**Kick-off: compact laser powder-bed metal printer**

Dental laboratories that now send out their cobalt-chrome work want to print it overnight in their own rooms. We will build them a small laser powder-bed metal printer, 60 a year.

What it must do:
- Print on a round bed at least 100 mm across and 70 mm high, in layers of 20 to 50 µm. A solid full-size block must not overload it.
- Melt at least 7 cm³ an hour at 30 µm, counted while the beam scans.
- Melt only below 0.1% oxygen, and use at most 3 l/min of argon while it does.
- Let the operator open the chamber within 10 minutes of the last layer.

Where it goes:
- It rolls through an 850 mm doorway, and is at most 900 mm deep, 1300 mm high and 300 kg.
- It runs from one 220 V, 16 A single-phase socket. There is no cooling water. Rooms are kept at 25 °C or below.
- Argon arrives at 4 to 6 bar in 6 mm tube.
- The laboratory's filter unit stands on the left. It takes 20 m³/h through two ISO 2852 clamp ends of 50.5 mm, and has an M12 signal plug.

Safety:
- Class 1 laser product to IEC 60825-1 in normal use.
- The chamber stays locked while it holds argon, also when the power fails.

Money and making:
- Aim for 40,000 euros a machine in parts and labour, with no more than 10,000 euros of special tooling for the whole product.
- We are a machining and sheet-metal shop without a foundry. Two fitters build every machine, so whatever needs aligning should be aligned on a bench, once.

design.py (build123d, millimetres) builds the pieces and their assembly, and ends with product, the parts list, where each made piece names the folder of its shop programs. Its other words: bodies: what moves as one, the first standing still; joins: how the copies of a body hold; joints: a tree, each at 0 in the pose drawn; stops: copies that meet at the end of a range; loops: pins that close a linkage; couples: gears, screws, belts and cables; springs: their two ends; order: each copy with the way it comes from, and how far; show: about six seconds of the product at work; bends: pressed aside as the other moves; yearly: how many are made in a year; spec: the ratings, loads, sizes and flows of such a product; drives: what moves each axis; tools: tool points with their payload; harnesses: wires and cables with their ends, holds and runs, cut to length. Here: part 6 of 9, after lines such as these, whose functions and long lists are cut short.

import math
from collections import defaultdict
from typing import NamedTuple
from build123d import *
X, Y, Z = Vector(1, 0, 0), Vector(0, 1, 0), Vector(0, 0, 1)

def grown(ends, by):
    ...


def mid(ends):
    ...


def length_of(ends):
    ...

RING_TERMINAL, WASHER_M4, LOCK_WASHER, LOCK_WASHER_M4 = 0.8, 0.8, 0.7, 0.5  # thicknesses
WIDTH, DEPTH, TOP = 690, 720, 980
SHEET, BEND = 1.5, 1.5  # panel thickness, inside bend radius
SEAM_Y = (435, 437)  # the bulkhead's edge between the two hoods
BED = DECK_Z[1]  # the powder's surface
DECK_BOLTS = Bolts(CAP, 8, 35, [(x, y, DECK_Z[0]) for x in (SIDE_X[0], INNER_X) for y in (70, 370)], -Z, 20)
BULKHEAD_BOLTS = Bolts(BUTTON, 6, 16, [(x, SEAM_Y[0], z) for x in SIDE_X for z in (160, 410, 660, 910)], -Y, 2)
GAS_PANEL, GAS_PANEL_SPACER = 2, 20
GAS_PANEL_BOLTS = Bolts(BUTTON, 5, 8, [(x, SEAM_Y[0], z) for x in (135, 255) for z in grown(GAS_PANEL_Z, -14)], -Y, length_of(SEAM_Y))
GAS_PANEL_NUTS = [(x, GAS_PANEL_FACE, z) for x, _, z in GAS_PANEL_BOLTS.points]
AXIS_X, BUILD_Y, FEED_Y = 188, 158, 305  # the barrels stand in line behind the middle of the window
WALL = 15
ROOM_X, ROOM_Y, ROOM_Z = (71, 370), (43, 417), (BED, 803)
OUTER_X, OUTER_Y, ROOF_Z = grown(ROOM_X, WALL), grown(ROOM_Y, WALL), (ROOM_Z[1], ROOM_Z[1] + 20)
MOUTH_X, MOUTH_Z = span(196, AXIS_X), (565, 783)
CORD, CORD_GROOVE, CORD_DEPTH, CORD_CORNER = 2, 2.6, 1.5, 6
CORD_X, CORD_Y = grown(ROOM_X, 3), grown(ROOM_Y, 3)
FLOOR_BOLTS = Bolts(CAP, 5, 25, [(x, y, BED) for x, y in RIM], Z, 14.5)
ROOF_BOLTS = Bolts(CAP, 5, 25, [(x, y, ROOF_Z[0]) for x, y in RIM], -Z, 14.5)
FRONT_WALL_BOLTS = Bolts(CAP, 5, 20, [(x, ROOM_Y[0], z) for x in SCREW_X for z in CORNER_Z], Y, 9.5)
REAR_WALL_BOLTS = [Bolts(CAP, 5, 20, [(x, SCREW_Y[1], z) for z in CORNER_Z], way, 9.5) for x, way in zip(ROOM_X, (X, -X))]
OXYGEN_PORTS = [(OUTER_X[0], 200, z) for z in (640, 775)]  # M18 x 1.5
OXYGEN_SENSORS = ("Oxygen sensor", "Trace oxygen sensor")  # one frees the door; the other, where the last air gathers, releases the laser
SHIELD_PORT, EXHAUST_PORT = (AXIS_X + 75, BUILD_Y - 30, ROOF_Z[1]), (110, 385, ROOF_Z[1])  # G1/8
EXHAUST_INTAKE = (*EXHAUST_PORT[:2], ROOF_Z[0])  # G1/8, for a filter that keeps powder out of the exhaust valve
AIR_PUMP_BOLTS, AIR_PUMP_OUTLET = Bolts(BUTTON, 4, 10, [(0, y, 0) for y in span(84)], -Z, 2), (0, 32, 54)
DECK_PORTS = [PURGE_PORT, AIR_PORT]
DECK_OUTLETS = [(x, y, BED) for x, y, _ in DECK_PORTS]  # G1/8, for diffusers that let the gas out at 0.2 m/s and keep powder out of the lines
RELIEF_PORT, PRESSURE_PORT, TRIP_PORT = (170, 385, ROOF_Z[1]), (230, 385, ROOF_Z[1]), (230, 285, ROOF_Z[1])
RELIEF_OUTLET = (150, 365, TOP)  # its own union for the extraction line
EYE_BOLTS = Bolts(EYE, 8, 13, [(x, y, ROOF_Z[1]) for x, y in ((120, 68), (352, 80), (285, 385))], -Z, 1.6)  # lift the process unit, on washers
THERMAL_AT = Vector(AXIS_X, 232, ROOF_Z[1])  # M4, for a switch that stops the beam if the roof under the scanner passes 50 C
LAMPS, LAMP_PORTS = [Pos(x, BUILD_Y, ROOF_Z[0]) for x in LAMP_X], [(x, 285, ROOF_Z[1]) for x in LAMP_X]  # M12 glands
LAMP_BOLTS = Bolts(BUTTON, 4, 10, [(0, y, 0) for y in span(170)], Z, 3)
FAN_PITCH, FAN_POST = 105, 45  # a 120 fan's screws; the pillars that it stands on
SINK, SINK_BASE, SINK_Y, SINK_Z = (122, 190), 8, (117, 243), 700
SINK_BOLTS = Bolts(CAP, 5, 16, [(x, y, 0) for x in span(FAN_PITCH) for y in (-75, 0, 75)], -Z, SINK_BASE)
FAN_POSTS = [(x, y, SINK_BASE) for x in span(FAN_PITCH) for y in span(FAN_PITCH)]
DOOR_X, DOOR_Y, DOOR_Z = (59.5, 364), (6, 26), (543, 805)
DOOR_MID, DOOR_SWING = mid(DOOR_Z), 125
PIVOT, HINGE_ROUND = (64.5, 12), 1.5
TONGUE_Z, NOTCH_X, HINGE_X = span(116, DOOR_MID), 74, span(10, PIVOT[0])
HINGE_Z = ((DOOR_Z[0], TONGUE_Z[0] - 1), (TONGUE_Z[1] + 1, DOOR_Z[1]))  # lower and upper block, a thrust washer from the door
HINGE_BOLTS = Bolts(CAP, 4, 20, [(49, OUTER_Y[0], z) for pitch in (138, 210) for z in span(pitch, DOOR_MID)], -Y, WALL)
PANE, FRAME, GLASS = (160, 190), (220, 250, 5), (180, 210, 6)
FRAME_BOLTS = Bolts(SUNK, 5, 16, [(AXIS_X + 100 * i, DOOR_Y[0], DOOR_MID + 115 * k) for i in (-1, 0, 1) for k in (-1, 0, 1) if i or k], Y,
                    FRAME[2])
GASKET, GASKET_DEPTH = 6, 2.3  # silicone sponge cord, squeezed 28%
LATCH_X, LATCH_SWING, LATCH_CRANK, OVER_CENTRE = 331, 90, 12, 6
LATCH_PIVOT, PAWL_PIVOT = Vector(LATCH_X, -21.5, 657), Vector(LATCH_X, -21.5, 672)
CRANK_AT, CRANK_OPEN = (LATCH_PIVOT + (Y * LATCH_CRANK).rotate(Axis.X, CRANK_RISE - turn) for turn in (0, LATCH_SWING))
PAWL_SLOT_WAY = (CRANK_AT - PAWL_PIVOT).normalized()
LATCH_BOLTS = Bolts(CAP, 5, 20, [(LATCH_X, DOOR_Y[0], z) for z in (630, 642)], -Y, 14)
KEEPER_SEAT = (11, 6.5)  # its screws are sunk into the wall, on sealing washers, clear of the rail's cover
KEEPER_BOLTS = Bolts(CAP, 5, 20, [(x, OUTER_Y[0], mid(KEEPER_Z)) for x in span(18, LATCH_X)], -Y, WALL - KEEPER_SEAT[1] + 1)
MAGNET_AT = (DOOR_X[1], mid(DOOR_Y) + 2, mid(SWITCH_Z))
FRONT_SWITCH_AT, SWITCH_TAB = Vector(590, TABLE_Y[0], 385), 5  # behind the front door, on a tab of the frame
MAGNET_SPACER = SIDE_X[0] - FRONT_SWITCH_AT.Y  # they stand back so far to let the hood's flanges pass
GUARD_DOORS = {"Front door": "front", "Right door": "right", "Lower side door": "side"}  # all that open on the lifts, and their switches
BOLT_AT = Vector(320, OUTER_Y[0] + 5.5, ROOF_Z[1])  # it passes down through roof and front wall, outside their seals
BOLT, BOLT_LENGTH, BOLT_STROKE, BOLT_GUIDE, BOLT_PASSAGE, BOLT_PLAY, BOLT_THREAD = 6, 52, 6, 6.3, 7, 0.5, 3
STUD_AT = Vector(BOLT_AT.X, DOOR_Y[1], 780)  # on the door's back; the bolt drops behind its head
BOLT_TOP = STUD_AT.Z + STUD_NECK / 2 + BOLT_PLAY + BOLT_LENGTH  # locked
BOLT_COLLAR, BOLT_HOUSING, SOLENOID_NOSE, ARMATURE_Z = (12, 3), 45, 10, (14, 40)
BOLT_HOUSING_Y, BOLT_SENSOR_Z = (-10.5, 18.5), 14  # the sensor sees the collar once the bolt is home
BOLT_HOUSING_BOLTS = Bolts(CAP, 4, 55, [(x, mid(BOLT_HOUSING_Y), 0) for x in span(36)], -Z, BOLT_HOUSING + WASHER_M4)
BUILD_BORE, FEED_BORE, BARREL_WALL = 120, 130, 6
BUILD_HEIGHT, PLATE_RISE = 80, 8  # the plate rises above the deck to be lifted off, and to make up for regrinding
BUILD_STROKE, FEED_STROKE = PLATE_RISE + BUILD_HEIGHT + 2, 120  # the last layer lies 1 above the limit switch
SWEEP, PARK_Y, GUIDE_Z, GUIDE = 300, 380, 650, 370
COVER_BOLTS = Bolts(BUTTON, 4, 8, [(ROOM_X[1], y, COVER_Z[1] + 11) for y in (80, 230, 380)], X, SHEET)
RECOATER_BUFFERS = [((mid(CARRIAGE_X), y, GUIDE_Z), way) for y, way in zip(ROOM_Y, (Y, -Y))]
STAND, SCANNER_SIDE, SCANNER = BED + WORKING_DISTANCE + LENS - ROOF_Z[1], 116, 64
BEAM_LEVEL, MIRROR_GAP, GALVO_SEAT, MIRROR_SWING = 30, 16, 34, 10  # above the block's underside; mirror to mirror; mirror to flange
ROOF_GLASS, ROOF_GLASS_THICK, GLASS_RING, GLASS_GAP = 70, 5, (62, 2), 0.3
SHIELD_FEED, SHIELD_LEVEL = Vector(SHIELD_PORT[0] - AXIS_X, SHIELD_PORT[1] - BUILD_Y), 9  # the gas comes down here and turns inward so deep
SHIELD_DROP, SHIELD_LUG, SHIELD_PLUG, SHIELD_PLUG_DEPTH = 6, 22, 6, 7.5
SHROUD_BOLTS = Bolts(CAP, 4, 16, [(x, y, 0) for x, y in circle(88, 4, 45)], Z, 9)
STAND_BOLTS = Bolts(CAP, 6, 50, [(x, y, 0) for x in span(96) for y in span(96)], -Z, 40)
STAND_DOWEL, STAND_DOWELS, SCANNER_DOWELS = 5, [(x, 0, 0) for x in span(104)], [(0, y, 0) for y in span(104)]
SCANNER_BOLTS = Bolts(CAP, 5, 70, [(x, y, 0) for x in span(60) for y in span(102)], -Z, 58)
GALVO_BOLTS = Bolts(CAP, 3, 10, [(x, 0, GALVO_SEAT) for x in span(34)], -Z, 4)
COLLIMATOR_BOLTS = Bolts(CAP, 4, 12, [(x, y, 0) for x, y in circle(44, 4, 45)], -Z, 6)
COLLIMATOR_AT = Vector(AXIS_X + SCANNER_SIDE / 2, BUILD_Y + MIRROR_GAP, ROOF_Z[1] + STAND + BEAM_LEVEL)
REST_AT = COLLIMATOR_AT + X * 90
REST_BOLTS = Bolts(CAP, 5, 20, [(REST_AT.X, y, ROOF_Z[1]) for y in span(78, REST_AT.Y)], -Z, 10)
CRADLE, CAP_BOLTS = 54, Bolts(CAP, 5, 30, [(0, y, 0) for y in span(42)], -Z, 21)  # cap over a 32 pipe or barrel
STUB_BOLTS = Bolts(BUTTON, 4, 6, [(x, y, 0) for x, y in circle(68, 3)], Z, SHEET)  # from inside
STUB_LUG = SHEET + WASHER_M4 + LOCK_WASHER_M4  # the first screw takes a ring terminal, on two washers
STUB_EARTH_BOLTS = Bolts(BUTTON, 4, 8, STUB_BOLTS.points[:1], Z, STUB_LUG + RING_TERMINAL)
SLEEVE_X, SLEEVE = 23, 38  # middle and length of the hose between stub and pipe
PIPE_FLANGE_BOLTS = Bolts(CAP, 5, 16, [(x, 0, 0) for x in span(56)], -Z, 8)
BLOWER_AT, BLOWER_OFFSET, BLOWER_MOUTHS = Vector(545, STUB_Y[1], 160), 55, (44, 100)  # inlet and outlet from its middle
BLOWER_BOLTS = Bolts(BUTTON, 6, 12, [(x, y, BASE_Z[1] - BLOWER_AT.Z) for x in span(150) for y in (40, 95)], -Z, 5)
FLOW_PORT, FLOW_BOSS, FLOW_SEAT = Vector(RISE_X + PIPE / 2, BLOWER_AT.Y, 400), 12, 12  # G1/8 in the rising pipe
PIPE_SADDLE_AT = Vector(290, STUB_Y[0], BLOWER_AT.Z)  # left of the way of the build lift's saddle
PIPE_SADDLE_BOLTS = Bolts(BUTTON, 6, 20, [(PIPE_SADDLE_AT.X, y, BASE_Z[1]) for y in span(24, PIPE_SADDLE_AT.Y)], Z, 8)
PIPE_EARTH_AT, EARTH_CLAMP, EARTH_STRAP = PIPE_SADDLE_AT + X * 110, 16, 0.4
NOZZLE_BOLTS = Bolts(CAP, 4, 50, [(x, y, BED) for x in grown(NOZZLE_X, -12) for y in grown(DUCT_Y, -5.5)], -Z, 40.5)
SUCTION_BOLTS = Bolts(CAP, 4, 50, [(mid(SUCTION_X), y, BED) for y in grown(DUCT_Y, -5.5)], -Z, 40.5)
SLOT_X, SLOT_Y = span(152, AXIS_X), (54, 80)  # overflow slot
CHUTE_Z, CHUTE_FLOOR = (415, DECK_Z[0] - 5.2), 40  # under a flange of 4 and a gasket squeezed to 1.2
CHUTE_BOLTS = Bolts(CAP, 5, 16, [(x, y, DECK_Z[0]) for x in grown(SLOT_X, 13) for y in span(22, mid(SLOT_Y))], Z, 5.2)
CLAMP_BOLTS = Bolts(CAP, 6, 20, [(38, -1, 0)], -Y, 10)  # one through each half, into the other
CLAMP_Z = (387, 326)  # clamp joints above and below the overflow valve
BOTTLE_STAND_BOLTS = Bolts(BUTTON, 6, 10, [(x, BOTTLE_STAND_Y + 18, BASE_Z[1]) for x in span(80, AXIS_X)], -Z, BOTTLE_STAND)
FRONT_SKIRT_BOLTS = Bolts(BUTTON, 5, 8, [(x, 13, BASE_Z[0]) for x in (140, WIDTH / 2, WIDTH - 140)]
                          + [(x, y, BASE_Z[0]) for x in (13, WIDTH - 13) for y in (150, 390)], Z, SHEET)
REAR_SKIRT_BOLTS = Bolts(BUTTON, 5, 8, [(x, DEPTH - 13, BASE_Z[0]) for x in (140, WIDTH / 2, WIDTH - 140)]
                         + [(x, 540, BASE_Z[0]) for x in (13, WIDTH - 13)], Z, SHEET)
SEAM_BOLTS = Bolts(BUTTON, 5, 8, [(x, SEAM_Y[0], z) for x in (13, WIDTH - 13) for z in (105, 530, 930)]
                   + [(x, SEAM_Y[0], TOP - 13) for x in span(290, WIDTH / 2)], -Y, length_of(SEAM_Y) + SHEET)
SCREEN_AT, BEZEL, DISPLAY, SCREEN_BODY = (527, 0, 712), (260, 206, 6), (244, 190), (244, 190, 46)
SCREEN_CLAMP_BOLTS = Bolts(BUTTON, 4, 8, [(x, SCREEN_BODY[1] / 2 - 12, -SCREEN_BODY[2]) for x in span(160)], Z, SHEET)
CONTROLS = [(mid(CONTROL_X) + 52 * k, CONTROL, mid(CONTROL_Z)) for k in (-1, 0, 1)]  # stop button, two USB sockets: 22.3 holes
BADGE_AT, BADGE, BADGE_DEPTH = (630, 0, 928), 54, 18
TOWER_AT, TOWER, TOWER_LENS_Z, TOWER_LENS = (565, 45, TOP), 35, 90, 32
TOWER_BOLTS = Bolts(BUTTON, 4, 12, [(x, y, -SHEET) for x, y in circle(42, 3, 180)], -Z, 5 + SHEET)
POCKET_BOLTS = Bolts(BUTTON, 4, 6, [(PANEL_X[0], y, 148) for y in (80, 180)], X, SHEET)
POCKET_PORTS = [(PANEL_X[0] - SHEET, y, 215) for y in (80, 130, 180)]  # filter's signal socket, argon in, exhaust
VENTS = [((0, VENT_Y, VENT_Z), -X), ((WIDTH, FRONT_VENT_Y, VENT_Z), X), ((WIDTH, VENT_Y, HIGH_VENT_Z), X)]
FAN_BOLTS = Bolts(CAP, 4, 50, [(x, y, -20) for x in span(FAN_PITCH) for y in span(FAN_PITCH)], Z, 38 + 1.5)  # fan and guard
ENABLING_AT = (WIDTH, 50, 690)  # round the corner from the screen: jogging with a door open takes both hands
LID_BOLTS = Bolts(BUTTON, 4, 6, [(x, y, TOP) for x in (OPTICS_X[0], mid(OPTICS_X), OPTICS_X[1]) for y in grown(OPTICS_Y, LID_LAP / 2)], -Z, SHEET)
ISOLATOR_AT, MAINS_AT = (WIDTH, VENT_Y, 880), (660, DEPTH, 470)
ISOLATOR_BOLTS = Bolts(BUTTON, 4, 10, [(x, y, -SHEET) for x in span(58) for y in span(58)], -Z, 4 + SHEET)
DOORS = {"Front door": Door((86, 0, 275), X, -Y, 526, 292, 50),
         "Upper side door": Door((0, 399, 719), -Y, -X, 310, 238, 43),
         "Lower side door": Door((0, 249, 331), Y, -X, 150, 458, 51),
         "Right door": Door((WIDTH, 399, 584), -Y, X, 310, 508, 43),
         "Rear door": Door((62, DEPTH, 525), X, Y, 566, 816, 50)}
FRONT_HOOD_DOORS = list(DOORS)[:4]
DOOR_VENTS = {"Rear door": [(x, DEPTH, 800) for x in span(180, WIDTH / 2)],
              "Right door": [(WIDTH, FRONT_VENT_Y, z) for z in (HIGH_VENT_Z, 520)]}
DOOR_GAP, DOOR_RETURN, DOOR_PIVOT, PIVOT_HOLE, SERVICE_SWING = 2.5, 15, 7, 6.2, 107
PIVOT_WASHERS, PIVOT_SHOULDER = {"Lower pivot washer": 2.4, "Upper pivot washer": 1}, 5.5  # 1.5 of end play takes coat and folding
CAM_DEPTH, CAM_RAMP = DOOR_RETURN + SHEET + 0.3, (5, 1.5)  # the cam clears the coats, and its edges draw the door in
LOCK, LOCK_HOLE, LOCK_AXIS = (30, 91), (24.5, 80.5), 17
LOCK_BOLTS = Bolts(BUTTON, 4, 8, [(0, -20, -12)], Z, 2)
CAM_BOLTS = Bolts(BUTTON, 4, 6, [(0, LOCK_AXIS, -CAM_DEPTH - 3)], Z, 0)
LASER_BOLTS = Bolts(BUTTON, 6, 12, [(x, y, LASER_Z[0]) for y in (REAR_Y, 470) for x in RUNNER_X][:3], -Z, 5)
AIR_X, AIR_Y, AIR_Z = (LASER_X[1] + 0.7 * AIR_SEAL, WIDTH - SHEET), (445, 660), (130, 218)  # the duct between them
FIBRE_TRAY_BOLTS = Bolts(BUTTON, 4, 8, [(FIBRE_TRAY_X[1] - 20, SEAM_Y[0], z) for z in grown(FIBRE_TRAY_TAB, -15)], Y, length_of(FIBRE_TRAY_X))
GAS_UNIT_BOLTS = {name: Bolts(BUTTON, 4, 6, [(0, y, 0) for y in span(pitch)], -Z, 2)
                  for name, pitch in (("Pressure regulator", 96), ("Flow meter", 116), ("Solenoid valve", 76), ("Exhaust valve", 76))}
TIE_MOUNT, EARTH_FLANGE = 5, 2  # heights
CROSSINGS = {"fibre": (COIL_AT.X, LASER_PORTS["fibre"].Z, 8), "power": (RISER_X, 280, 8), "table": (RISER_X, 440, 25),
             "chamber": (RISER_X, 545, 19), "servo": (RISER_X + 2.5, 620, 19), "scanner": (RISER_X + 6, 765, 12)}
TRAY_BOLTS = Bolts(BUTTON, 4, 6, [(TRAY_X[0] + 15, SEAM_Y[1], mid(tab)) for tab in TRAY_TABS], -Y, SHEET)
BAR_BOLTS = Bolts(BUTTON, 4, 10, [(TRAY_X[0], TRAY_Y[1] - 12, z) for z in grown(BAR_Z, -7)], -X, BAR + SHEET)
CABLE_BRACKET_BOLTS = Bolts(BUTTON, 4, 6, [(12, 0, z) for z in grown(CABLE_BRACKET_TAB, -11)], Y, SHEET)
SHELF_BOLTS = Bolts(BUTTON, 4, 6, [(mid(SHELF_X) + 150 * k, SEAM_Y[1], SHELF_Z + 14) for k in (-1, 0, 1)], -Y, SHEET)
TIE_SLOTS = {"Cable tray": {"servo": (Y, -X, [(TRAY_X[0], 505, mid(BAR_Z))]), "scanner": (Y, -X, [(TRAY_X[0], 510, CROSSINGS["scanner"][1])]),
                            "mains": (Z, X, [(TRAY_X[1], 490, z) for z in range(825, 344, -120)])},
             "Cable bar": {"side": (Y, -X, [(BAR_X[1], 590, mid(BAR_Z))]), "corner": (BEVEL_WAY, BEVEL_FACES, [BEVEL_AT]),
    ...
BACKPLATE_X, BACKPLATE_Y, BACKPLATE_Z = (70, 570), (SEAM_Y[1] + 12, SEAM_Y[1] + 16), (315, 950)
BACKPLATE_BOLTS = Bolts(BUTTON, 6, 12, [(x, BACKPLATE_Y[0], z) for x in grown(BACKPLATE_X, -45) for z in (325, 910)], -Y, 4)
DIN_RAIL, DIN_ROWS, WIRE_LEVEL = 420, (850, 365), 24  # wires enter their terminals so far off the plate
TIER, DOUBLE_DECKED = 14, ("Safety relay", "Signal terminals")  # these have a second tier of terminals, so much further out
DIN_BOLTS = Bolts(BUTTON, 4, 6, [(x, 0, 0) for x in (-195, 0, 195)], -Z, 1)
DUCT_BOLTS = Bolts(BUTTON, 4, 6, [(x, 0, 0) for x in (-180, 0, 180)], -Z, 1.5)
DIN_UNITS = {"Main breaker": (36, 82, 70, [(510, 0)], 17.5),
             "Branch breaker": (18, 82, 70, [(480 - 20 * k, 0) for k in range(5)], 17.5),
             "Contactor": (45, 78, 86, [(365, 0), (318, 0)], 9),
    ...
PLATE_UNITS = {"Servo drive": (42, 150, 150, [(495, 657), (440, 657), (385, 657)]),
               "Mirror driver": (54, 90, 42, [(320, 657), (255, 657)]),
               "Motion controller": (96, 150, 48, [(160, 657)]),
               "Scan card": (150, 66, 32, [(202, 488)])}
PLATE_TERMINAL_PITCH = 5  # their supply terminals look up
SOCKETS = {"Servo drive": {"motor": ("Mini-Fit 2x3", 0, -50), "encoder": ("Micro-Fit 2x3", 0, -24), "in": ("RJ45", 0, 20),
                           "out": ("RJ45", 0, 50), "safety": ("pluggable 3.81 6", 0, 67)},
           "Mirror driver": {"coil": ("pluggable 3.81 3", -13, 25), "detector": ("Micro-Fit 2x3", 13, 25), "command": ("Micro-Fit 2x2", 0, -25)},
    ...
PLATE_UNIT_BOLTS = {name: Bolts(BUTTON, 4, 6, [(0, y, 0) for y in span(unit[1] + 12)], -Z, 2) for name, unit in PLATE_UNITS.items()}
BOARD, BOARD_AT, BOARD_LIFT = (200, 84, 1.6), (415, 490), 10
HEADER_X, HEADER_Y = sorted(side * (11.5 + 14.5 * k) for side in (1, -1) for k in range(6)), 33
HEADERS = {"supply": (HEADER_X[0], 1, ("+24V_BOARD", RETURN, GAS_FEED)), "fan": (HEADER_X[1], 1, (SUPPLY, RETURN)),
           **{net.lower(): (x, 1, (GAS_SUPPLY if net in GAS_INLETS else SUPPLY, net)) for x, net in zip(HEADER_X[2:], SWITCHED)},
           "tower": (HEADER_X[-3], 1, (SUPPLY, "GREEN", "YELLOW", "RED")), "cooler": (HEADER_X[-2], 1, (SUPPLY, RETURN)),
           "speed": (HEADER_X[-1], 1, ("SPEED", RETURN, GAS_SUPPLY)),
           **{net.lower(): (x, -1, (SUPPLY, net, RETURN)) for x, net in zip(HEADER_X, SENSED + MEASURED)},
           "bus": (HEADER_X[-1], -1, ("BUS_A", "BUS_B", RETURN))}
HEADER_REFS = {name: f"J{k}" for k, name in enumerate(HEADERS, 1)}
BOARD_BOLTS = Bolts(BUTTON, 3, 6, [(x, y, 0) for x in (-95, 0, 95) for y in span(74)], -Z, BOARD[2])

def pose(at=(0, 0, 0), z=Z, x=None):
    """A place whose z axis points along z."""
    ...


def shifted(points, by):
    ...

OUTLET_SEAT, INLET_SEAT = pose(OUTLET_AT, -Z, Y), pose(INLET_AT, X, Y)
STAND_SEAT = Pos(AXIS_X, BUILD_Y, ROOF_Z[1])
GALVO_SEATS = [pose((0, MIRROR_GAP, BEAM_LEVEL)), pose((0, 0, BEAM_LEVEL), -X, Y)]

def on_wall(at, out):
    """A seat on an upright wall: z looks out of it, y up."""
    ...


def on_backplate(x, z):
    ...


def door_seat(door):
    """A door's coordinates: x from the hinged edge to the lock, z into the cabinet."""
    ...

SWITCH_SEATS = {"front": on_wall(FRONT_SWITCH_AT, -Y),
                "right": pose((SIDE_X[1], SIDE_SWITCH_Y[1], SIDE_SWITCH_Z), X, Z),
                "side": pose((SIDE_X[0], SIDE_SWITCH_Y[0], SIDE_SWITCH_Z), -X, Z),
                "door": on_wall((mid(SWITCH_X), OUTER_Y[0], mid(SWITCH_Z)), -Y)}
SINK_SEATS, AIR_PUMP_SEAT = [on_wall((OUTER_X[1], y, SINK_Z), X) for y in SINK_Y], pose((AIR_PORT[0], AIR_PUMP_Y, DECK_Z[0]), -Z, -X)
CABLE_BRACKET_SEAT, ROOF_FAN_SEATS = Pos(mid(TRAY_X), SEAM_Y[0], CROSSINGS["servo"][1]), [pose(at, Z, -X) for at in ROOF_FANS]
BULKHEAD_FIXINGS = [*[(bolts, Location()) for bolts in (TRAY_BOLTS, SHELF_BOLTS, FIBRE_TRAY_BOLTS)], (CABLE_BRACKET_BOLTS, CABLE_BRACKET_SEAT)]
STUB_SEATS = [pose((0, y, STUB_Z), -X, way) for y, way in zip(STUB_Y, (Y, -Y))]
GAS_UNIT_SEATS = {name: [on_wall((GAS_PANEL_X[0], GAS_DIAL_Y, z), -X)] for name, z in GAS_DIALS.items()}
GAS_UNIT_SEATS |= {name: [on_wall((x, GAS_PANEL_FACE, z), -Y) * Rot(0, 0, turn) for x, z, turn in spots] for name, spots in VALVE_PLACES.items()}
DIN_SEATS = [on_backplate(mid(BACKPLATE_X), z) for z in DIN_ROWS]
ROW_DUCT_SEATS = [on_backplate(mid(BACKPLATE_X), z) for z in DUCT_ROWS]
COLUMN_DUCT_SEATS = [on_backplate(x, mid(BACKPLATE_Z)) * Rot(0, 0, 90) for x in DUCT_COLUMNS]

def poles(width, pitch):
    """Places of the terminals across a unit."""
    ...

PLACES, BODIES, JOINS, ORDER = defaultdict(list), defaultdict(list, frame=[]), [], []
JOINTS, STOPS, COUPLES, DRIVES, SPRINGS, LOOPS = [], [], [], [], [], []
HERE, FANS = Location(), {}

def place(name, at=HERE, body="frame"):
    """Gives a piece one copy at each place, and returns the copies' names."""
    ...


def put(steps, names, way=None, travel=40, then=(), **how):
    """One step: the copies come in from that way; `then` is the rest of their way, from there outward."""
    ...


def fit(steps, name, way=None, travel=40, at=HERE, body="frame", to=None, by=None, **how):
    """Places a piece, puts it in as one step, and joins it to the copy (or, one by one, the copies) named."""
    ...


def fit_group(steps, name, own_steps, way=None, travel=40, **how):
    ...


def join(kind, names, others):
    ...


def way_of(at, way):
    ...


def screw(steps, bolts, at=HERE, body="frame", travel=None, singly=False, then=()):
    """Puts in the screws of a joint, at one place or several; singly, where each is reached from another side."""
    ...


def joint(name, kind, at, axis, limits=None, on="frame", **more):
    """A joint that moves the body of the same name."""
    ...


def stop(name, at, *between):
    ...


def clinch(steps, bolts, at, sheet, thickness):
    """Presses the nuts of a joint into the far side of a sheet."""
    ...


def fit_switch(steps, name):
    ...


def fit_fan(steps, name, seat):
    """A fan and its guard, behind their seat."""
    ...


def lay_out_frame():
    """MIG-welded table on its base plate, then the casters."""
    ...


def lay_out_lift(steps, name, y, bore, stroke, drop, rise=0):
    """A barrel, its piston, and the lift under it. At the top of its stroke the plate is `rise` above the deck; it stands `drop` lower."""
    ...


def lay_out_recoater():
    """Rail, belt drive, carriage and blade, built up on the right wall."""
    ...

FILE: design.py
def lay_out_roof():
    """The chamber's roof with its window, lamps, ports and the scanner."""
    steps, under, block_seat = [], Pos(AXIS_X, BUILD_Y, ROOF_Z[0]), STAND_SEAT * Pos(0, 0, STAND)
    squeezed = 1.55 / 2
    fit(steps, "Chamber roof")
    fit(steps, "Chamber cord", -Z, at=Pos(mid(CORD_X), mid(CORD_Y), ROOF_Z[0] + CORD_DEPTH / 2))
    fit(steps, "Roof glass seal", -Z, at=under * Pos(0, 0, GLASS_GAP + ROOF_GLASS_THICK + squeezed))
    fit(steps, "Roof glass", -Z, at=under * Pos(0, 0, GLASS_GAP))
    fit(steps, "Roof glass seal", -Z, at=under * Pos(0, 0, GLASS_GAP - squeezed))
    fit(steps, "Window shroud", -Z, at=under)
    screw(steps, SHROUD_BOLTS, under)
    outward = SHIELD_FEED.normalized()
    fit(steps, "Shroud plug", outward, 15, under * pose(SHIELD_FEED + outward * (SHIELD_LUG / 2) - Z * SHIELD_LEVEL, outward, Z))
    fit(steps, "Chamber lamp", -Z, at=LAMPS)
    screw(steps, LAMP_BOLTS, LAMPS)
    for name, port in (("Tube fitting", SHIELD_PORT), ("Exhaust fitting", EXHAUST_PORT), ("Relief valve", RELIEF_PORT),
                       ("Pressure sensor", PRESSURE_PORT), ("Pressure switch", TRIP_PORT), ("Thermal switch", THERMAL_AT)):
        fit(steps, name, Z, at=Pos(port))
    fit(steps, "Exhaust filter", -Z, at=pose(EXHAUST_INTAKE, -Z))
    fit(steps, "Lamp gland", Z, at=[Pos(port) for port in LAMP_PORTS])
    fit(steps, "Washer M8", Z, at=[Pos(p) for p in EYE_BOLTS.points])
    screw(steps, EYE_BOLTS)
    fit(steps, "Stand dowel", Z, at=[STAND_SEAT * Pos(p) for p in shifted(STAND_DOWELS, Z * -8)], to="Chamber roof-1", by="press")
    stand, = fit(steps, "Scanner stand", Z, at=STAND_SEAT)
    screw(steps, STAND_BOLTS, STAND_SEAT)
    fit(steps, "Stand dowel", Z, at=[block_seat * Pos(p) for p in shifted(SCANNER_DOWELS, Z * -8)], to=stand, by="press")

    head = []
    fit(head, "Scanner block", at=block_seat)
    for name, seat, tilt in zip(("x mirror", "y mirror"), GALVO_SEATS, (45, -45)):
        at = block_seat * seat
        galvo = put(head, place("Galvanometer", at) + place("Scan mirror", at * Rot(0, 0, tilt), name), way_of(at, Z), 80)
        screw(head, GALVO_BOLTS, at)
        joint(name, "hinge", at.position, way_of(at, Z), (-MIRROR_SWING, MIRROR_SWING))
        DRIVES.append({"joint": name, "by": galvo, "rated": 0.02, "peak": 0.08, "speed": 1700, "brake": False})
    put(head, place("Scan lens", block_seat) + place("Scan lens glass", block_seat), -Z)
    fit(head, "Collimator", X, at=pose(COLLIMATOR_AT, X))
    screw(head, COLLIMATOR_BOLTS, pose(COLLIMATOR_AT, X))
    fit(steps, "Collimator rest", Z)
    screw(steps, REST_BOLTS)
    fit_group(steps, "scan head", head, Z, 80)
    screw(steps, SCANNER_BOLTS, block_seat)
    fit(steps, "Clamp cap", Z, at=Pos(REST_AT), to="Collimator-1", by="clamp")
    screw(steps, CAP_BOLTS, Pos(REST_AT))
    return steps


def lay_out_chamber_door():
    steps, body = [], "chamber door"

    def in_window(depth):
        return pose((AXIS_X, DOOR_Y[0] + depth, DOOR_MID), -Y)

    door, = fit(steps, "Chamber door", body=body)
    fit(steps, "Glass gasket", -Y, at=in_window(GLASS[2] + 1.8), body=body)
    fit(steps, "Door glass", -Y, at=in_window(GLASS[2] / 2 + 1.2), body=body)
    fit(steps, "Glass gasket", -Y, at=in_window(0.6), body=body)
    fit(steps, "Window frame", -Y, body=body)
    screw(steps, FRAME_BOLTS, body=body)
    fit(steps, "Door gasket", Y, at=pose((AXIS_X, DOOR_Y[1] - GASKET_DEPTH + GASKET / 2, mid(MOUTH_Z)), -Y), body=body, to=door, by="glue")
    fit(steps, "Door magnet", X, at=pose(MAGNET_AT, -X), body=body, to=door, by="glue")
    fit(steps, "Door stud", Y, at=pose(STUD_AT, Y), body=body)
    catch = []  # the keeper goes on latched, and so finds its place on the wall
    base, lever, pawl = put(catch, place("Latch base", body=body) + place("Latch lever", body="latch") + place("Latch pawl", body="latch pawl"))
    fit(catch, "Latch keeper", Z)
    fit_group(steps, "latch", catch, -Y)
    screw(steps, LATCH_BOLTS, body=body)
    for z, way, name in zip(TONGUE_Z, (-Z, Z), ("Lower hinge block", "Upper hinge block")):
        end = pose((*PIVOT, z), way)
        fit(steps, "Hinge pin", way, 100, end * Pos(0, 0, -19), body, to=door, by="press")
        fit(steps, "Nylon washer", way, 100, end, body)
        knuckle = []
        fit(knuckle, name)
        fit(knuckle, "Hinge bush", -way, at=end * Pos(0, 0, 1), to=f"{name}-1", by="press")
        fit_group(steps, name.lower(), knuckle, way, 100)

    joint(body, "hinge", (*PIVOT, DOOR_MID), -Z, (0, DOOR_SWING), after={"latch": LATCH_SWING, "shot bolt": BOLT_STROKE},
          holds_by=[pawl, "Latch keeper-1"])
    stop(body, DOOR_SWING, door, "Door stop-1")
    joint("latch", "hinge", LATCH_PIVOT, -X, (0, LATCH_SWING), on=body, holds_by=[lever, pawl])
    joint("latch pawl", "hinge", PAWL_PIVOT, -X, on=body)
    stop("latch", 0, lever, base)
    LOOPS.append({"between": ["latch pawl", "latch"], "type": "slot", "at": list(CRANK_AT), "axis": list(X), "along": list(PAWL_SLOT_WAY)})
    return steps


def lay_out_shot_bolt(steps):
    """The spring holds the bolt behind the door's stud, also without power. The solenoid draws it once the chamber holds air again."""
    body, seat = "shot bolt", Pos(BOLT_AT)
    top, shoulder = Pos(BOLT_AT.X, BOLT_AT.Y, BOLT_TOP), seat * Pos(0, 0, BOLT_HOUSING)
    collar, nose = top.position + Z * BOLT_COLLAR[1], shoulder.position - Z * SOLENOID_NOSE
    fit(steps, "Bolt housing", Z, at=seat)
    bolt = []
    solenoid = put(bolt, place("Bolt solenoid", shoulder) + place("Bolt plunger", shoulder, body))
    spring, = fit(bolt, "Bolt spring", -Z, at=Pos(collar))
    fit(bolt, "Bolt collar", -Z, at=top, body=body)
    fit(bolt, "Shot bolt", -Z, at=top, body=body)
    fit_group(steps, body, bolt, Z, 100)
    fit(steps, "Washer M4", Z, 60, [shoulder * Pos(p) for p in BOLT_HOUSING_BOLTS.points])
    screw(steps, BOLT_HOUSING_BOLTS, seat, travel=100)
    for name, y in (("Proximity switch", BOLT_COLLAR[0] / 2 + 1), ("Thin nut M8", BOLT_HOUSING_Y[1])):
        fit(steps, name, Y, 45, seat * pose((0, y, BOLT_SENSOR_Z), Y), then=[Z * 150])
    joint(body, "slide", shoulder.position, Z, (0, BOLT_STROKE))
    for end in (0, BOLT_STROKE):
        stop(body, end, *solenoid[::-1])
    SPRINGS.append({"copy": spring, "from": ["frame", list(nose)], "to": [body, list(collar)]})
    DRIVES.append({"joint": body, "by": solenoid, "rated": 5, "peak": 12, "speed": 200, "brake": False})


def hose_joint(steps, at, way, *pipes):
    """A silicone sleeve with its two clips, slid on from that way."""
    hose = []
    sleeve = fit(hose, "Hose sleeve", at=at)
    for end in (1, -1):
        fit(hose, "Hose clip", way_of(at, Z * end), 20, at * Pos(0, 0, 11 * end), to=sleeve, by="clamp")
    fit_group(steps, f"hose {len(PLACES['Hose sleeve'])}", hose, way, 45)
    join("clamp", list(pipes), sleeve[0])

def lay_out_process_unit():
    """Deck, chamber, lifts, optics and door are built and aligned aside, then lowered onto the frame's pads."""
    steps = []
    fit(steps, "Deck")
    fit(steps, "Tube fitting", -Z, at=[pose(port, -Z) for port in DECK_PORTS])
    fit(steps, "Purge diffuser", Z, at=[Pos(port) for port in DECK_OUTLETS])
    fit(steps, "Chamber cord", Z, at=Pos(mid(CORD_X), mid(CORD_Y), BED - CORD_DEPTH / 2))
    for name, bolts in (("Inlet nozzle", NOZZLE_BOLTS), ("Suction hood", SUCTION_BOLTS)):
        fit(steps, name, Z)
        screw(steps, bolts)
    fit(steps, "Rear wall", Z)
    fit(steps, "Buffer", -Y, at=pose(*RECOATER_BUFFERS[1]))
    for x, way in zip(grown(ROOM_X, -CORD_DEPTH / 2), (-X, X)):
        fit(steps, "Corner cord", way, at=Pos(x, CORD_Y[1], BED))
    fit_group(steps, "right wall with recoater", lay_out_recoater(), Z, 280)
    fit(steps, "Left wall", -X)
    for bolts in REAR_WALL_BOLTS:
        screw(steps, bolts)
    fit(steps, "Corner cord", -Y, at=[Pos(x, ROOM_Y[0] + CORD_DEPTH / 2, BED) for x in CORD_X])
    front = []
    fit(front, "Front wall")
    fit(front, "Buffer", Y, at=pose(*RECOATER_BUFFERS[0]))
    fit_group(steps, "front wall", front, -Y)
    screw(steps, FRONT_WALL_BOLTS)
    screw(steps, FLOOR_BOLTS)
    fit_switch(steps, "door")
    fit_group(steps, "chamber door", lay_out_chamber_door(), -Y, 80)
    screw(steps, HINGE_BOLTS)
    fit(steps, "Door stop", -X, at=[Pos(0, 0, mid(ends)) for ends in HINGE_Z], to=["Lower hinge block-1", "Upper hinge block-1"], by="glue")
    fit(steps, "Sill seal", -Y, to="Deck-1", by="glue")
    fit(steps, "Nylon washer", Y, 10, [pose(p, Y) for p in shifted(KEEPER_BOLTS.points, Y * (WALL - KEEPER_SEAT[1]))])
    screw(steps, KEEPER_BOLTS, travel=36)
    cover = []
    fit(cover, "Cover brush", X, to=fit(cover, "Rail cover"), by="glue")
    fit_group(steps, "rail cover", cover, -X, 30, then=[Z * 200])
    screw(steps, COVER_BOLTS)
    stop("recoater", 0, "Recoater carriage-1", "Buffer-1")
    stop("recoater", SWEEP, "Recoater carriage-1", "Buffer-2")

    lay_out_lift(steps, "build", BUILD_Y, BUILD_BORE, BUILD_STROKE, PLATE_RISE, PLATE_RISE)
    lay_out_lift(steps, "feed", FEED_Y, FEED_BORE, FEED_STROKE, FEED_STROKE)
    fit(steps, "Air pump", -Z, at=AIR_PUMP_SEAT)
    screw(steps, AIR_PUMP_BOLTS, AIR_PUMP_SEAT)

    fit_group(steps, "roof with optics", lay_out_roof(), Z)
    screw(steps, ROOF_BOLTS)
    lay_out_shot_bolt(steps)
    for name, port in zip(OXYGEN_SENSORS, OXYGEN_PORTS):
        fit(steps, name, -X, at=pose(port, -X))
    fit_group(ORDER, "process unit", steps, Z, 900)
    screw(ORDER, DECK_BOLTS, travel=36, singly=True)


def lay_out_blower():
    """The return pipe along the front of the base, and the blower at its end."""
    fit(ORDER, "Pipe saddle", Z)
    screw(ORDER, PIPE_SADDLE_BOLTS)
    fit(ORDER, "Return pipe", Z, then=[X * 36, Y * -200])
    fit(ORDER, "Clamp cap", Z, at=Pos(PIPE_SADDLE_AT), to="Return pipe-1", by="clamp")
    screw(ORDER, CAP_BOLTS, Pos(PIPE_SADDLE_AT))
    strap = fit(ORDER, "Earthing strap", at=pose(PIPE_EARTH_AT, X, Y), to="Return pipe-1", by="clamp", in_place="wound")
    fit(ORDER, "Earthing clamp", Y, at=pose(PIPE_EARTH_AT, X, Y), to=strap, by="clamp", then=[Z * 400])
    fit(ORDER, "Bottle stand", Z, 150, then=[Y * -200])
    screw(ORDER, BOTTLE_STAND_BOLTS)
    hose_joint(ORDER, pose(BLOWER_AT - Y * (BLOWER_MOUTHS[0] + 1), -Y), Y, "Blower-1", "Return pipe-1")
    blower = put(ORDER, place("Blower", Pos(BLOWER_AT)) + place("Blower impeller", pose(BLOWER_AT, Y), "blower"), Y, 30, [Z * 500])
    screw(ORDER, BLOWER_BOLTS, Pos(BLOWER_AT))
    hose_joint(ORDER, Pos(BLOWER_AT + Vector(-BLOWER_OFFSET, 0, BLOWER_MOUTHS[1] + 1)), Z, "Blower-1", "Supply pipe-1")
    joint("blower", "hinge", BLOWER_AT, Y)
    DRIVES.append({"joint": "blower", "by": blower, "rated": 0.25, "peak": 0.4, "speed": 72000, "brake": False})


def lay_out_chamber_pipes():
    for name, seat, way in (("Outlet pipe", OUTLET_SEAT, -Z), ("Supply pipe", INLET_SEAT, Z)):
        pipe = []
        fit(pipe, name)
        fit(pipe, "Pipe flange", way_of(seat, -Z), at=seat, to=f"{name}-1", by="weld")  # TIG
        if name == "Supply pipe":
            fit(pipe, "Sensor boss", X, at=pose(FLOW_PORT, X), to=f"{name}-1", by="weld")
        fit(pipe, "Flange seal", way_of(seat, -Z), at=seat * Pos(0, 0, CORD_DEPTH / 2))
        fit_group(ORDER, name.lower(), pipe, way, 60)
        screw(ORDER, PIPE_FLANGE_BOLTS, seat, travel=70, singly=True)
    fit(ORDER, "Flow sensor", X, at=pose(FLOW_PORT + X * FLOW_BOSS, X))


def lay_out_coolers():
    for k, seat in enumerate(SINK_SEATS, 1):
        fit(ORDER, "Heat sink", X, at=seat)
        screw(ORDER, SINK_BOLTS, seat, travel=60)
        fit(ORDER, "Fan post", X, 60, [seat * Pos(p) for p in FAN_POSTS])
        fit_fan(ORDER, f"cooler fan {k}", seat * pose(Z * (SINK_BASE + FAN_POST + FAN_BOLTS.points[0][2]), -Z))


def lay_out_overflow():
    def on_axis(z):
        return Pos(AXIS_X, mid(SLOT_Y), z)

    chute = []  # TIG-welded
    trough, = fit(chute, "Chute trough")
    cheeks = [fit(chute, "Chute cheek", way, at=pose((AXIS_X, y, CHUTE_Z[0]), way, Z.cross(way)), to=trough, by="weld")[0]
              for y, way in zip(SLOT_Y, (-Y, Y))]
    fit(chute, "Chute flange", Z, to=trough, by="weld")
    join("weld", cheeks, "Chute flange-1")
    fit(chute, "Chute ferrule", -Z, at=on_axis(CLAMP_Z[0] + 0.5), to=trough, by="weld")
    fit(chute, "Chute gasket", Z)
    fit_group(ORDER, "chute", chute, -Z, 60, then=[Y * -120])
    screw(ORDER, CHUTE_BOLTS, travel=70)
    fit(ORDER, "Clamp gasket", -Z, at=on_axis(CLAMP_Z[0]))
    seat = on_axis(mid(CLAMP_Z))
    valve = put(ORDER, place("Overflow valve", seat) + place("Overflow valve lever", seat, "overflow valve"), -Z)
    fit(ORDER, "Clamp gasket", -Z, at=on_axis(CLAMP_Z[1]))
    bottle, = fit(ORDER, "Powder bottle", -Z, 5, on_axis(CLAMP_Z[1] - 0.5), then=[Y * -130])
    halves = [on_axis(CLAMP_Z[0]), on_axis(CLAMP_Z[0]) * Rot(0, 0, 180)]
    for half in halves:
        join("clamp", ["Chute ferrule-1", valve[0]], *fit(ORDER, "Ferrule clamp half", way_of(half, Y), 32, half))
    for half in halves:
        screw(ORDER, CLAMP_BOLTS, half, travel=46, then=[X * -250 if half is halves[0] else Y * -60])
    join("clamp", [valve[0], bottle], *fit(ORDER, "Bottle clamp", at=on_axis(CLAMP_Z[1]), in_place="opened"))
    joint("overflow valve", "hinge", seat.position, X, (0, 90), holds_by=valve)


def lay_out_gas_panel():
    """It comes in from the left, behind the feed lift, and hangs on the studs of the bulkhead's spacers."""
    panel = []
    sheet, = fit(panel, "Gas panel")
    for name, seats in GAS_UNIT_SEATS.items():
        for seat in seats:
            clinch(panel, GAS_UNIT_BOLTS[name], seat, sheet, GAS_PANEL)
    for name, seats in GAS_UNIT_SEATS.items():
        fit(panel, name, way_of(seats[0], Z), 80, seats)
        screw(panel, GAS_UNIT_BOLTS[name], seats)
    fit_group(ORDER, "gas panel", panel, -Y, 12, then=[X * -400])
    fit(ORDER, "Nut M5", -Y, 20, [pose(p, -Y) for p in GAS_PANEL_NUTS])


def lay_out_electrics():
    wall = []
    sheet, = fit(wall, "Bulkhead")
    for bolts, seat in BULKHEAD_FIXINGS:
        clinch(wall, bolts, seat, sheet, length_of(SEAM_Y))
    fit(wall, "Backplate spacer", Y, at=[pose((x, SEAM_Y[1], z), Y) for x, _, z in BACKPLATE_BOLTS.points])
    fit(wall, "Nut M6", -Y, at=[pose((x, SEAM_Y[0], z), -Y) for x, _, z in BACKPLATE_BOLTS.points])
    fit(wall, "Gas panel spacer", -Y, at=[pose(p, Y) for p in shifted(GAS_PANEL_BOLTS.points, Y * -GAS_PANEL_SPACER)])
    screw(wall, GAS_PANEL_BOLTS)
    fit_group(ORDER, "bulkhead", wall, Y, 35, then=[Z * 900])
    screw(ORDER, BULKHEAD_BOLTS)
    lay_out_gas_panel()
    riser = []
    fit(riser, "Cable tray")
    fit_group(ORDER, "cable tray", riser, Y, 160)
    screw(ORDER, TRAY_BOLTS)
    fit(ORDER, "Cable shelf", Y, 160)
    screw(ORDER, SHELF_BOLTS)
    fit(ORDER, "Fibre tray", -Y, then=[Z * 500])
    screw(ORDER, FIBRE_TRAY_BOLTS, travel=60, then=[Z * 500])
    fit(ORDER, "Cable bracket", -Y, at=CABLE_BRACKET_SEAT, then=[X * 150])
    screw(ORDER, CABLE_BRACKET_BOLTS, CABLE_BRACKET_SEAT, travel=155, then=[X * 150])
    laser = []
    fit(laser, "Air duct seal", X, to=fit(laser, "Fibre laser"), by="glue")
    fit_group(ORDER, "laser", laser, Y, 360)
    screw(ORDER, LASER_BOLTS)
    fit(ORDER, "Fibre plug", X, at=pose(COLLIMATOR_AT + X * 120, X), to="Collimator-1", by="clamp")

    plate = []
    fit(plate, "Backplate")
    rails = fit(plate, "DIN rail", Y, at=DIN_SEATS)
    screw(plate, DIN_BOLTS, DIN_SEATS)
    ducts = {}
    for name, seats in (("Row duct", ROW_DUCT_SEATS), ("Column duct", COLUMN_DUCT_SEATS)):
        ducts[name] = seats, fit(plate, name, Y, 60, seats)
        screw(plate, DUCT_BOLTS, seats)
    board = on_backplate(*BOARD_AT)
    fit(plate, "Board spacer", Y, 60, [board * Pos(p) for p in BOARD_BOLTS.points])
    fit(plate, "Interface board", Y, 60, board * Pos(0, 0, BOARD_LIFT))
    screw(plate, BOARD_BOLTS, board * Pos(0, 0, BOARD_LIFT))
    for name, unit in PLATE_UNITS.items():
        seats = [on_backplate(*spot) for spot in unit[3]]
        fit(plate, name, Y, 170, seats)
        screw(plate, PLATE_UNIT_BOLTS[name], seats)
    for name, unit in DIN_UNITS.items():
        for x, row in unit[3]:
            fit(plate, name, Y, 170, on_backplate(x, DIN_ROWS[row]), to=rails[row], by="snap")
    fit_group(ORDER, "backplate", plate, Y, 300)
    screw(ORDER, BACKPLATE_BOLTS)
    for name, (seats, names) in ducts.items():
        fit(ORDER, f"{name} lid", Y, 250, seats, to=names, by="snap")
    fit(ORDER, "Cable bar", Y, 200)
    screw(ORDER, BAR_BOLTS)
    fit(ORDER, "Nut M4", -X, 15, [pose(p, -X) for p in BAR_BOLTS.points], then=[Z * 400])
    for x, z, bore in CROSSINGS.values():
        fit(ORDER, f"Grommet {bore}", -Y, 5, pose((x, SEAM_Y[0], z), Y), then=[X * -35, Y * -60, Z * 800])


def door_fixtures(steps, hood, *names):
    """Pivot blocks and strikes, welded inside a hood."""
    for door in (DOORS[name] for name in names):
        seat = door_seat(door)
        pivots = [seat * pose((DOOR_PIVOT, end * (door.height / 2 + DOOR_GAP), DOOR_PIVOT), Y * end, Z) for end in (1, -1)]
        fit(steps, "Pivot block", -door.out, at=pivots, to=hood, by="weld")
        fit(steps, "Door strike", -door.out, at=Pos(0, 0, LOCK_AXIS) * seat * Pos(door.width, 0), to=hood, by="weld")  # spot-welded


def nuts(steps, bolts, at):
    fit(steps, f"Nut M{bolts.d}", way_of(at, bolts.way), 70, [at * pose(p, bolts.way) for p in bolts.points])


def filter_fan(name, seat, sheet):
    """Fan and guard on their grille, which clips in from outside."""
    steps = []
    fit(steps, "Vent grille", at=seat, to=sheet, by="snap")
    fit_fan(steps, name, seat)
    fit_group(ORDER, name, steps, way_of(seat, Z), 80)


def lay_out_front_hood():
    """Welded and painted as one, fitted out aside, and slid on from the front."""
    steps = []
    hood, = fit(steps, "Front hood")
    for name in ("Door recess", "Control recess"):
        fit(steps, name, Y, to=hood, by="weld")
    door_fixtures(steps, hood, *FRONT_HOOD_DOORS)
    roof, = fit(steps, "Front roof", Z, to=hood, by="weld")  # TIG, ground flush
    fit(steps, "Clinch nut", -Y, 8, [pose(p, -Y) for p in shifted(SEAM_BOLTS.points, Y * -SHEET)], to=[hood] * 6 + [roof] * 2, by="press")
    clinch(steps, LID_BOLTS, HERE, roof, SHEET)
    hang_doors(steps, *FRONT_HOOD_DOORS)

    screen = on_wall(SCREEN_AT, -Y)
    put(steps, place("Panel computer", screen) + place("Touch screen", screen), -Y, 60)
    join("glue", ["Touch screen-1"], "Panel computer-1")
    clamps = [screen, screen * Rot(0, 0, 180)]
    fit(steps, "Screen clamp", Y, 60, clamps)
    screw(steps, SCREEN_CLAMP_BOLTS, clamps)
    seats = [on_wall(p, -Y) for p in CONTROLS]
    button = put(steps, place("Stop switch", seats[0]) + place("Stop button", seats[0], "stop button"), -Y, 80)
    joint("stop button", "slide", CONTROLS[0], Y, (0, 4), holds_by=button)
    for end in (0, 4):
        stop("stop button", end, *button[::-1])
    fit(steps, "USB socket", -Y, 60, seats[1:])
    fit(steps, "Panel nut", Y, 50, [pose(p, Y) for p in shifted(CONTROLS, Y * SHEET)])
    fit(steps, "Enabling switch", X, at=on_wall(ENABLING_AT, X))
    fit(steps, "Panel nut", -X, 30, pose(Vector(ENABLING_AT) - X * SHEET, -X), then=[Y * 80])
    badge = on_wall(BADGE_AT, -Y)
    sleeve, = fit(steps, "Badge sleeve", Y, at=badge, to=hood, by="glue", then=[Vector(-60, 60, -60)])
    fit(steps, "Badge disc", Y, at=badge * Pos(0, 0, -BADGE_DEPTH - 3), to=sleeve, by="glue")
    fit(steps, "Badge lamp", Y, at=badge * Pos(0, 0, -BADGE_DEPTH - 13), to=sleeve, by="glue")
    tower = place("Tower base", Pos(TOWER_AT))
    for k, name in enumerate(("Green lamp", "Yellow lamp", "Red lamp", "Tower cap")):
        tower += place(name, Pos(TOWER_AT) * Pos(0, 0, TOWER_LENS_Z + TOWER_LENS * k))
    put(steps, tower[:-1], Z)
    put(steps, tower[-1:], Z)
    screw(steps, TOWER_BOLTS, Pos(TOWER_AT))
    nuts(steps, TOWER_BOLTS, Pos(TOWER_AT))
    fit(steps, "Exhaust union", Z, at=Pos(RELIEF_OUTLET))
    fit(steps, "Thin nut M16", -Z, at=pose(Vector(RELIEF_OUTLET) - Z * SHEET, -Z))
    fit_group(ORDER, "front hood", steps, -Y, 500)
    screw(ORDER, FRONT_SKIRT_BOLTS)
    fit(ORDER, "Vent grille", X, at=on_wall(*VENTS[1]), to=hood, by="snap")
    for k, seat in enumerate(ROOF_FAN_SEATS, 1):
        filter_fan(f"roof fan {k}", seat, roof)
    fit(ORDER, "Optics lid", Z)
    screw(ORDER, LID_BOLTS)

    for k, (seat, pipe) in enumerate(zip(STUB_SEATS, ("Return pipe-1", "Outlet pipe-1")), 1):
        hose_joint(ORDER, seat * Pos(0, 0, -SLEEVE_X), -X, pipe, f"Gas stub-{k}")
    fit(ORDER, "Gas stub", -X, at=STUB_SEATS)
    for seat in STUB_SEATS:  # reached through the pocket's opening
        way_in = [way_of(seat, X) * 48, Z * -130, X * -50]
        screw(ORDER, STUB_BOLTS._replace(points=STUB_BOLTS.points[1:]), seat, then=way_in)
        for name, depth in (("Washer M4", SHEET + WASHER_M4), ("Lock washer M4", STUB_LUG)):
            fit(ORDER, name, X, 10, seat * Pos(STUB_EARTH_BOLTS.points[0]) * Pos(0, 0, -depth), then=way_in[1:])
        screw(ORDER, STUB_EARTH_BOLTS, seat, then=way_in[1:])
    pocket = []
    fit(pocket, "Port pocket")
    for name, port in zip(("Filter socket", "Bulkhead union", "Exhaust union"), POCKET_PORTS):
        fit(pocket, name, -X, 80, pose(port, -X))
    fit(pocket, "Thin nut M16", X, at=[pose(p, X) for p in shifted(POCKET_PORTS, X * SHEET)])
    fit_group(ORDER, "port pocket", pocket, -X, 100)
    screw(ORDER, POCKET_BOLTS)


def lay_out_rear_hood():
    steps = []
    hood, = fit(steps, "Rear hood")
    door_fixtures(steps, hood, "Rear door")
    duct = Pos(mid(AIR_X), mid(AIR_Y), mid(AIR_Z))
    join("weld", *(fit(steps, "Air duct half", -X, at=duct * Rot(turn, 0, 0), to=hood, by="weld") for turn in (0, 180)))
    fit(steps, "Rear roof", Z, to=hood, by="weld")  # TIG, ground flush
    hang_doors(steps, "Rear door")
    seat = on_wall(ISOLATOR_AT, X)
    isolator = put(steps, place("Isolator", seat) + place("Isolator knob", seat, "isolator"), X, 70)
    screw(steps, ISOLATOR_BOLTS, seat)
    nuts(steps, ISOLATOR_BOLTS, seat)
    joint("isolator", "hinge", ISOLATOR_AT, X, (0, 90), holds_by=isolator)
    fit(steps, "Cable gland", Y, at=pose(MAINS_AT, Y))
    fit(steps, "Thin nut M16", -Y, at=pose(Vector(MAINS_AT) - Y * SHEET, -Y), then=[X * -80])
    fit_group(ORDER, "rear hood", steps, Y, 320)
    screw(ORDER, REAR_SKIRT_BOLTS)
    for x, y, z in SEAM_BOLTS.points:  # passed in through the vents' cut-outs
        (wall, _, level), out = VENTS[0] if x < WIDTH / 2 else VENTS[2]
        past_duct = 115 if x > AIR_X[0] and z < AIR_Z[0] else 0
        moves = [X * (wall - 13 * out.X - x), Z * (level - z), Y * -past_duct, out * 50]
        screw(ORDER, SEAM_BOLTS._replace(points=[(x, y, z)]), travel=120 + past_duct, then=[move for move in moves if move.length])
    fit(ORDER, "Vent grille", X, at=on_wall(*VENTS[2]), to=hood, by="snap")
    filter_fan("side fan", on_wall(*VENTS[0]), hood)


def hang_doors(hood_steps, *names):
    """Service doors with their locks, on shoulder screws in the pivot blocks."""
    for name in names:
        door, strike = DOORS[name], f"Door strike-{list(DOORS).index(name) + 1}"
        steps, body, turn, seat = [], name.lower(), f"{name.lower()} lock", door_seat(door)
        lock = on_wall(Vector(door.at) + door.along * (door.width - door.lock), door.out)
        spindle = lock.position + Z * LOCK_AXIS
        leaf = fit(steps, name, at=seat, body=body)
        fit(steps, f"{name} seal", at=seat, body=body, to=leaf, by="glue", in_place="wound")
        handle = put(steps, place("Lock body", lock, body) + place("Lock handle", lock, turn), door.out)
        fit(steps, "Lock strap", -door.out, at=lock, body=body)
        screw(steps, LOCK_BOLTS, lock, body)
        for at in DOOR_VENTS.get(name, ()):
            fit(steps, "Vent grille", door.out, at=on_wall(at, door.out), body=body, to=leaf, by="snap")
        if name in GUARD_DOORS:
            magnet = SWITCH_SEATS[GUARD_DOORS[name]] * pose(Z * (FRONT_SWITCH_AT.Y - SHEET), -Z)
            base = leaf if name == "Front door" else fit(steps, "Magnet spacer", -door.out, 40, magnet * Pos(Z * -MAGNET_SPACER), body, leaf, "glue")
            fit(steps, "Coded magnet", -door.out, at=magnet, body=body, to=base, by="glue")
        fit_group(hood_steps, body, steps, door.out, 60)
        for end, washer in zip((-door.along.cross(door.out).Z, door.along.cross(door.out).Z), PIVOT_WASHERS):
            pivot = seat * pose((DOOR_PIVOT, end * (door.height / 2 + DOOR_GAP), DOOR_PIVOT), Y * -end)
            fit(hood_steps, washer, -door.out, 70, pivot * Pos(0, 0, 0.05))
            fit(hood_steps, "Pivot screw", way_of(pivot, Z), 16, pivot, then=[door.out * -70])
        cam = fit(hood_steps, "Lock cam", -door.out, at=pose(spindle - door.out * CAM_DEPTH, door.out, door.along), body=turn)
        screw(hood_steps, CAM_BOLTS, lock, turn, travel=40)
        joint(body, "hinge", (seat * Pos(DOOR_PIVOT, 0, DOOR_PIVOT)).position, door.along.cross(door.out), (0, SERVICE_SWING),
              after={turn: 90}, holds_by=[*cam, strike])
        joint(turn, "hinge", spindle, door.along.cross(Z), (0, 90), on=body, holds_by=handle)
        stop(body, 0, f"{name}-1", strike)


lay_out_frame()
lay_out_blower()
lay_out_process_unit()
lay_out_chamber_pipes()
lay_out_coolers()
lay_out_overflow()
lay_out_electrics()
lay_out_front_hood()
lay_out_rear_hood()


# ================================================================ Wiring, fibre and hoses
# 220 V 12 A: cord, isolator, C16 main breaker and filter. From there a C10 breaker feeds the control supply, and two contactors in series
#   feed a C10 breaker each for the laser (5.5 A), the three servo drives (2.5 A), the blower (2 A) and the scanner supply (0.6 A).
#   The cord's earth goes first to a stud of its own, and passes no switch.
# 24 V 7.2 A of 10, with 0 V tied to earth at the supply, so that a chafed wire trips its branch. The circuit protector has five: panel
#   computer (1.7 A, set to 3), motion controller and scan card (0.6, 1), safety relay with contactor coils, argon valves and air pump
#   (0.9, 2), the drives with the lifts' brakes (0.9, 2), and the interface board (3.1, 4). The board switches three valves, air pump, shot
#   bolt, two chamber lamps, badge and tower, feeds five fans, and reads six proximity switches, the filter, two oxygen sensors, the
#   pressure and the gas flow.
# +15 V and -15 V 3 A: the two mirror drivers. Coil and position detector of a galvanometer each have a screened cable of their own.
# The safety relay reads four two-channel loops:
#   Stop button: it alone drops both contactors, and all other outputs with them. The relay pulls in again only when both contactors have
#     dropped and the operator, at the screen, closes the motion controller's reset contact.
#   Chamber door: it opens the laser's own interlock, and shuts off argon, air pump and the blower's enable.
#   Front, right and lower side door: any of these, or the chamber door, takes the torque off all three drives and sets the lifts' safe
#     speed of 5 mm/s. Laser, scanner and drives keep their mains. The blade is set by hand.
#   Enabling switch: held in its middle position it gives the lifts their torque back, for jogging from the screen at that speed.
# The roof's thermal switch lies in the laser's interlock. Firing also needs the bolt home, under 1000 ppm of oxygen, and gas flow.
# The pressure switch lies in the supply of the argon valves and the air pump.
# The bolt is drawn only with the beam off, the exhaust open, no pressure, and 19% of oxygen.
# Each servo has a power and an encoder cable.
HARNESSES = []
PLATE_Y = BACKPLATE_Y[1]
LIVE, NEUTRAL, EARTH = "brown", "blue", "green-yellow"
PLUG_REACH = {"ferrule": 5, "ring": 11, "Micro-Fit": 8, "pluggable": 10, "Mini-Fit": 11, "RJ45": 22, "USB-A": 24, "D-sub": 34, "C13": 44}
SCREWED = {"by": "ferrule", "row": (1, 0, 0), "pitch": 3.5}  # a small unit's own screw terminals
CORE_COLOURS = ("brown", "black", "blue", "white", "grey", "pink", "red", "violet", "orange", "yellow")


class End(NamedTuple):
    """An end of a harness: what it is, and its corners from there to the trunk."""
    spec: dict
    way: list


class Tie(NamedTuple):
    """A cable tie on a mount: the copy and the point that this sticks to, the way it faces, and the bundle's diameter."""
    host: str
    foot: tuple
    out: Vector
    bundle: float

    @property
    def at(self):
        return Vector(self.foot) + self.out * standoff(self.bundle)


class Lashing(NamedTuple):
    """A cable tie through a pair of slots: the copy that has them, the middle of the bundle, and the way it runs."""
    host: str
    at: Vector
    along: Vector


def lashings(host, slots, bundle, behind=False):
    """behind: the bundle lies on the sheet's other side."""
    name, seat = unit_place(host)
    along, out, points = TIE_SLOTS[name][slots]
    middles = shifted(points, out * (-SHEET - bundle / 2 if behind else bundle / 2))
    return [Lashing(host, (seat * Pos(p)).position, way_of(seat, along)) for p in middles]


def standoff(bundle):
    return TIE_MOUNT + bundle / 2


def spot(point):
    return tuple(round(v, 2) + 0 for v in point)

def lead(copy, at, out, reach, *way, by="lead", **more):
    """It leaves the copy along `out`, bends after `reach`, and goes on by the corners given."""
    start = Vector(at) + out * PLUG_REACH.get(by.split()[0], 0)
    return End({"on": copy, "by": by, "at": spot(at), "out": spot(out), **more}, [start, Vector(at) + out * reach, *way])


def unit_place(copy):
    name, number = copy.rsplit("-", 1)
    return name, PLACES[name][int(number) - 1]


def terminals(copy, side, first=0, count=1, tier=0, reach=12, way=()):
    """Neighbouring terminals on the upper (1) or lower (-1) side of a unit on the backplate, counted along x."""
    name, seat = unit_place(copy)
    width, height, *_, pitch = DIN_UNITS.get(name) or (3 * PLATE_TERMINAL_PITCH, PLATE_UNITS[name][1], PLATE_TERMINAL_PITCH)
    at = seat.position + Vector(poles(width, pitch)[first] + pitch * (count - 1) / 2, WIRE_LEVEL + TIER * tier, side * height / 2)
    return lead(copy, at, Z * side, reach, *[(at.X, y, z) for y, z in way], by="ferrule", row=spot(X), pitch=pitch)


def socket(copy, name, level, *way, **more):
    """A plug on a unit's face; its cable bends at y = level."""
    unit, seat = unit_place(copy)
    plug, x, y = SOCKETS[unit][name]
    at = (seat * Pos(x, y, PLATE_UNITS[unit][2] + 8)).position
    return lead(copy, at, Y, level - at.Y, *way, by=plug, row=spot(X), keyed="printed sleeve", **more)


def header(name, bend, *way, **more):
    """A plug on the interface board; its wires bend at y = bend, and go on by corners (y, z)."""
    x, z = BOARD_AT[0] - HEADERS[name][0], BOARD_AT[1] + HEADER_Y * HEADERS[name][1]
    return End({"board": "Interface board-1", "ref": HEADER_REFS[name], **more},
               [(x, y, level) for y, level in ((PLATE_Y + BOARD_LIFT, z), (bend, z), *way)])
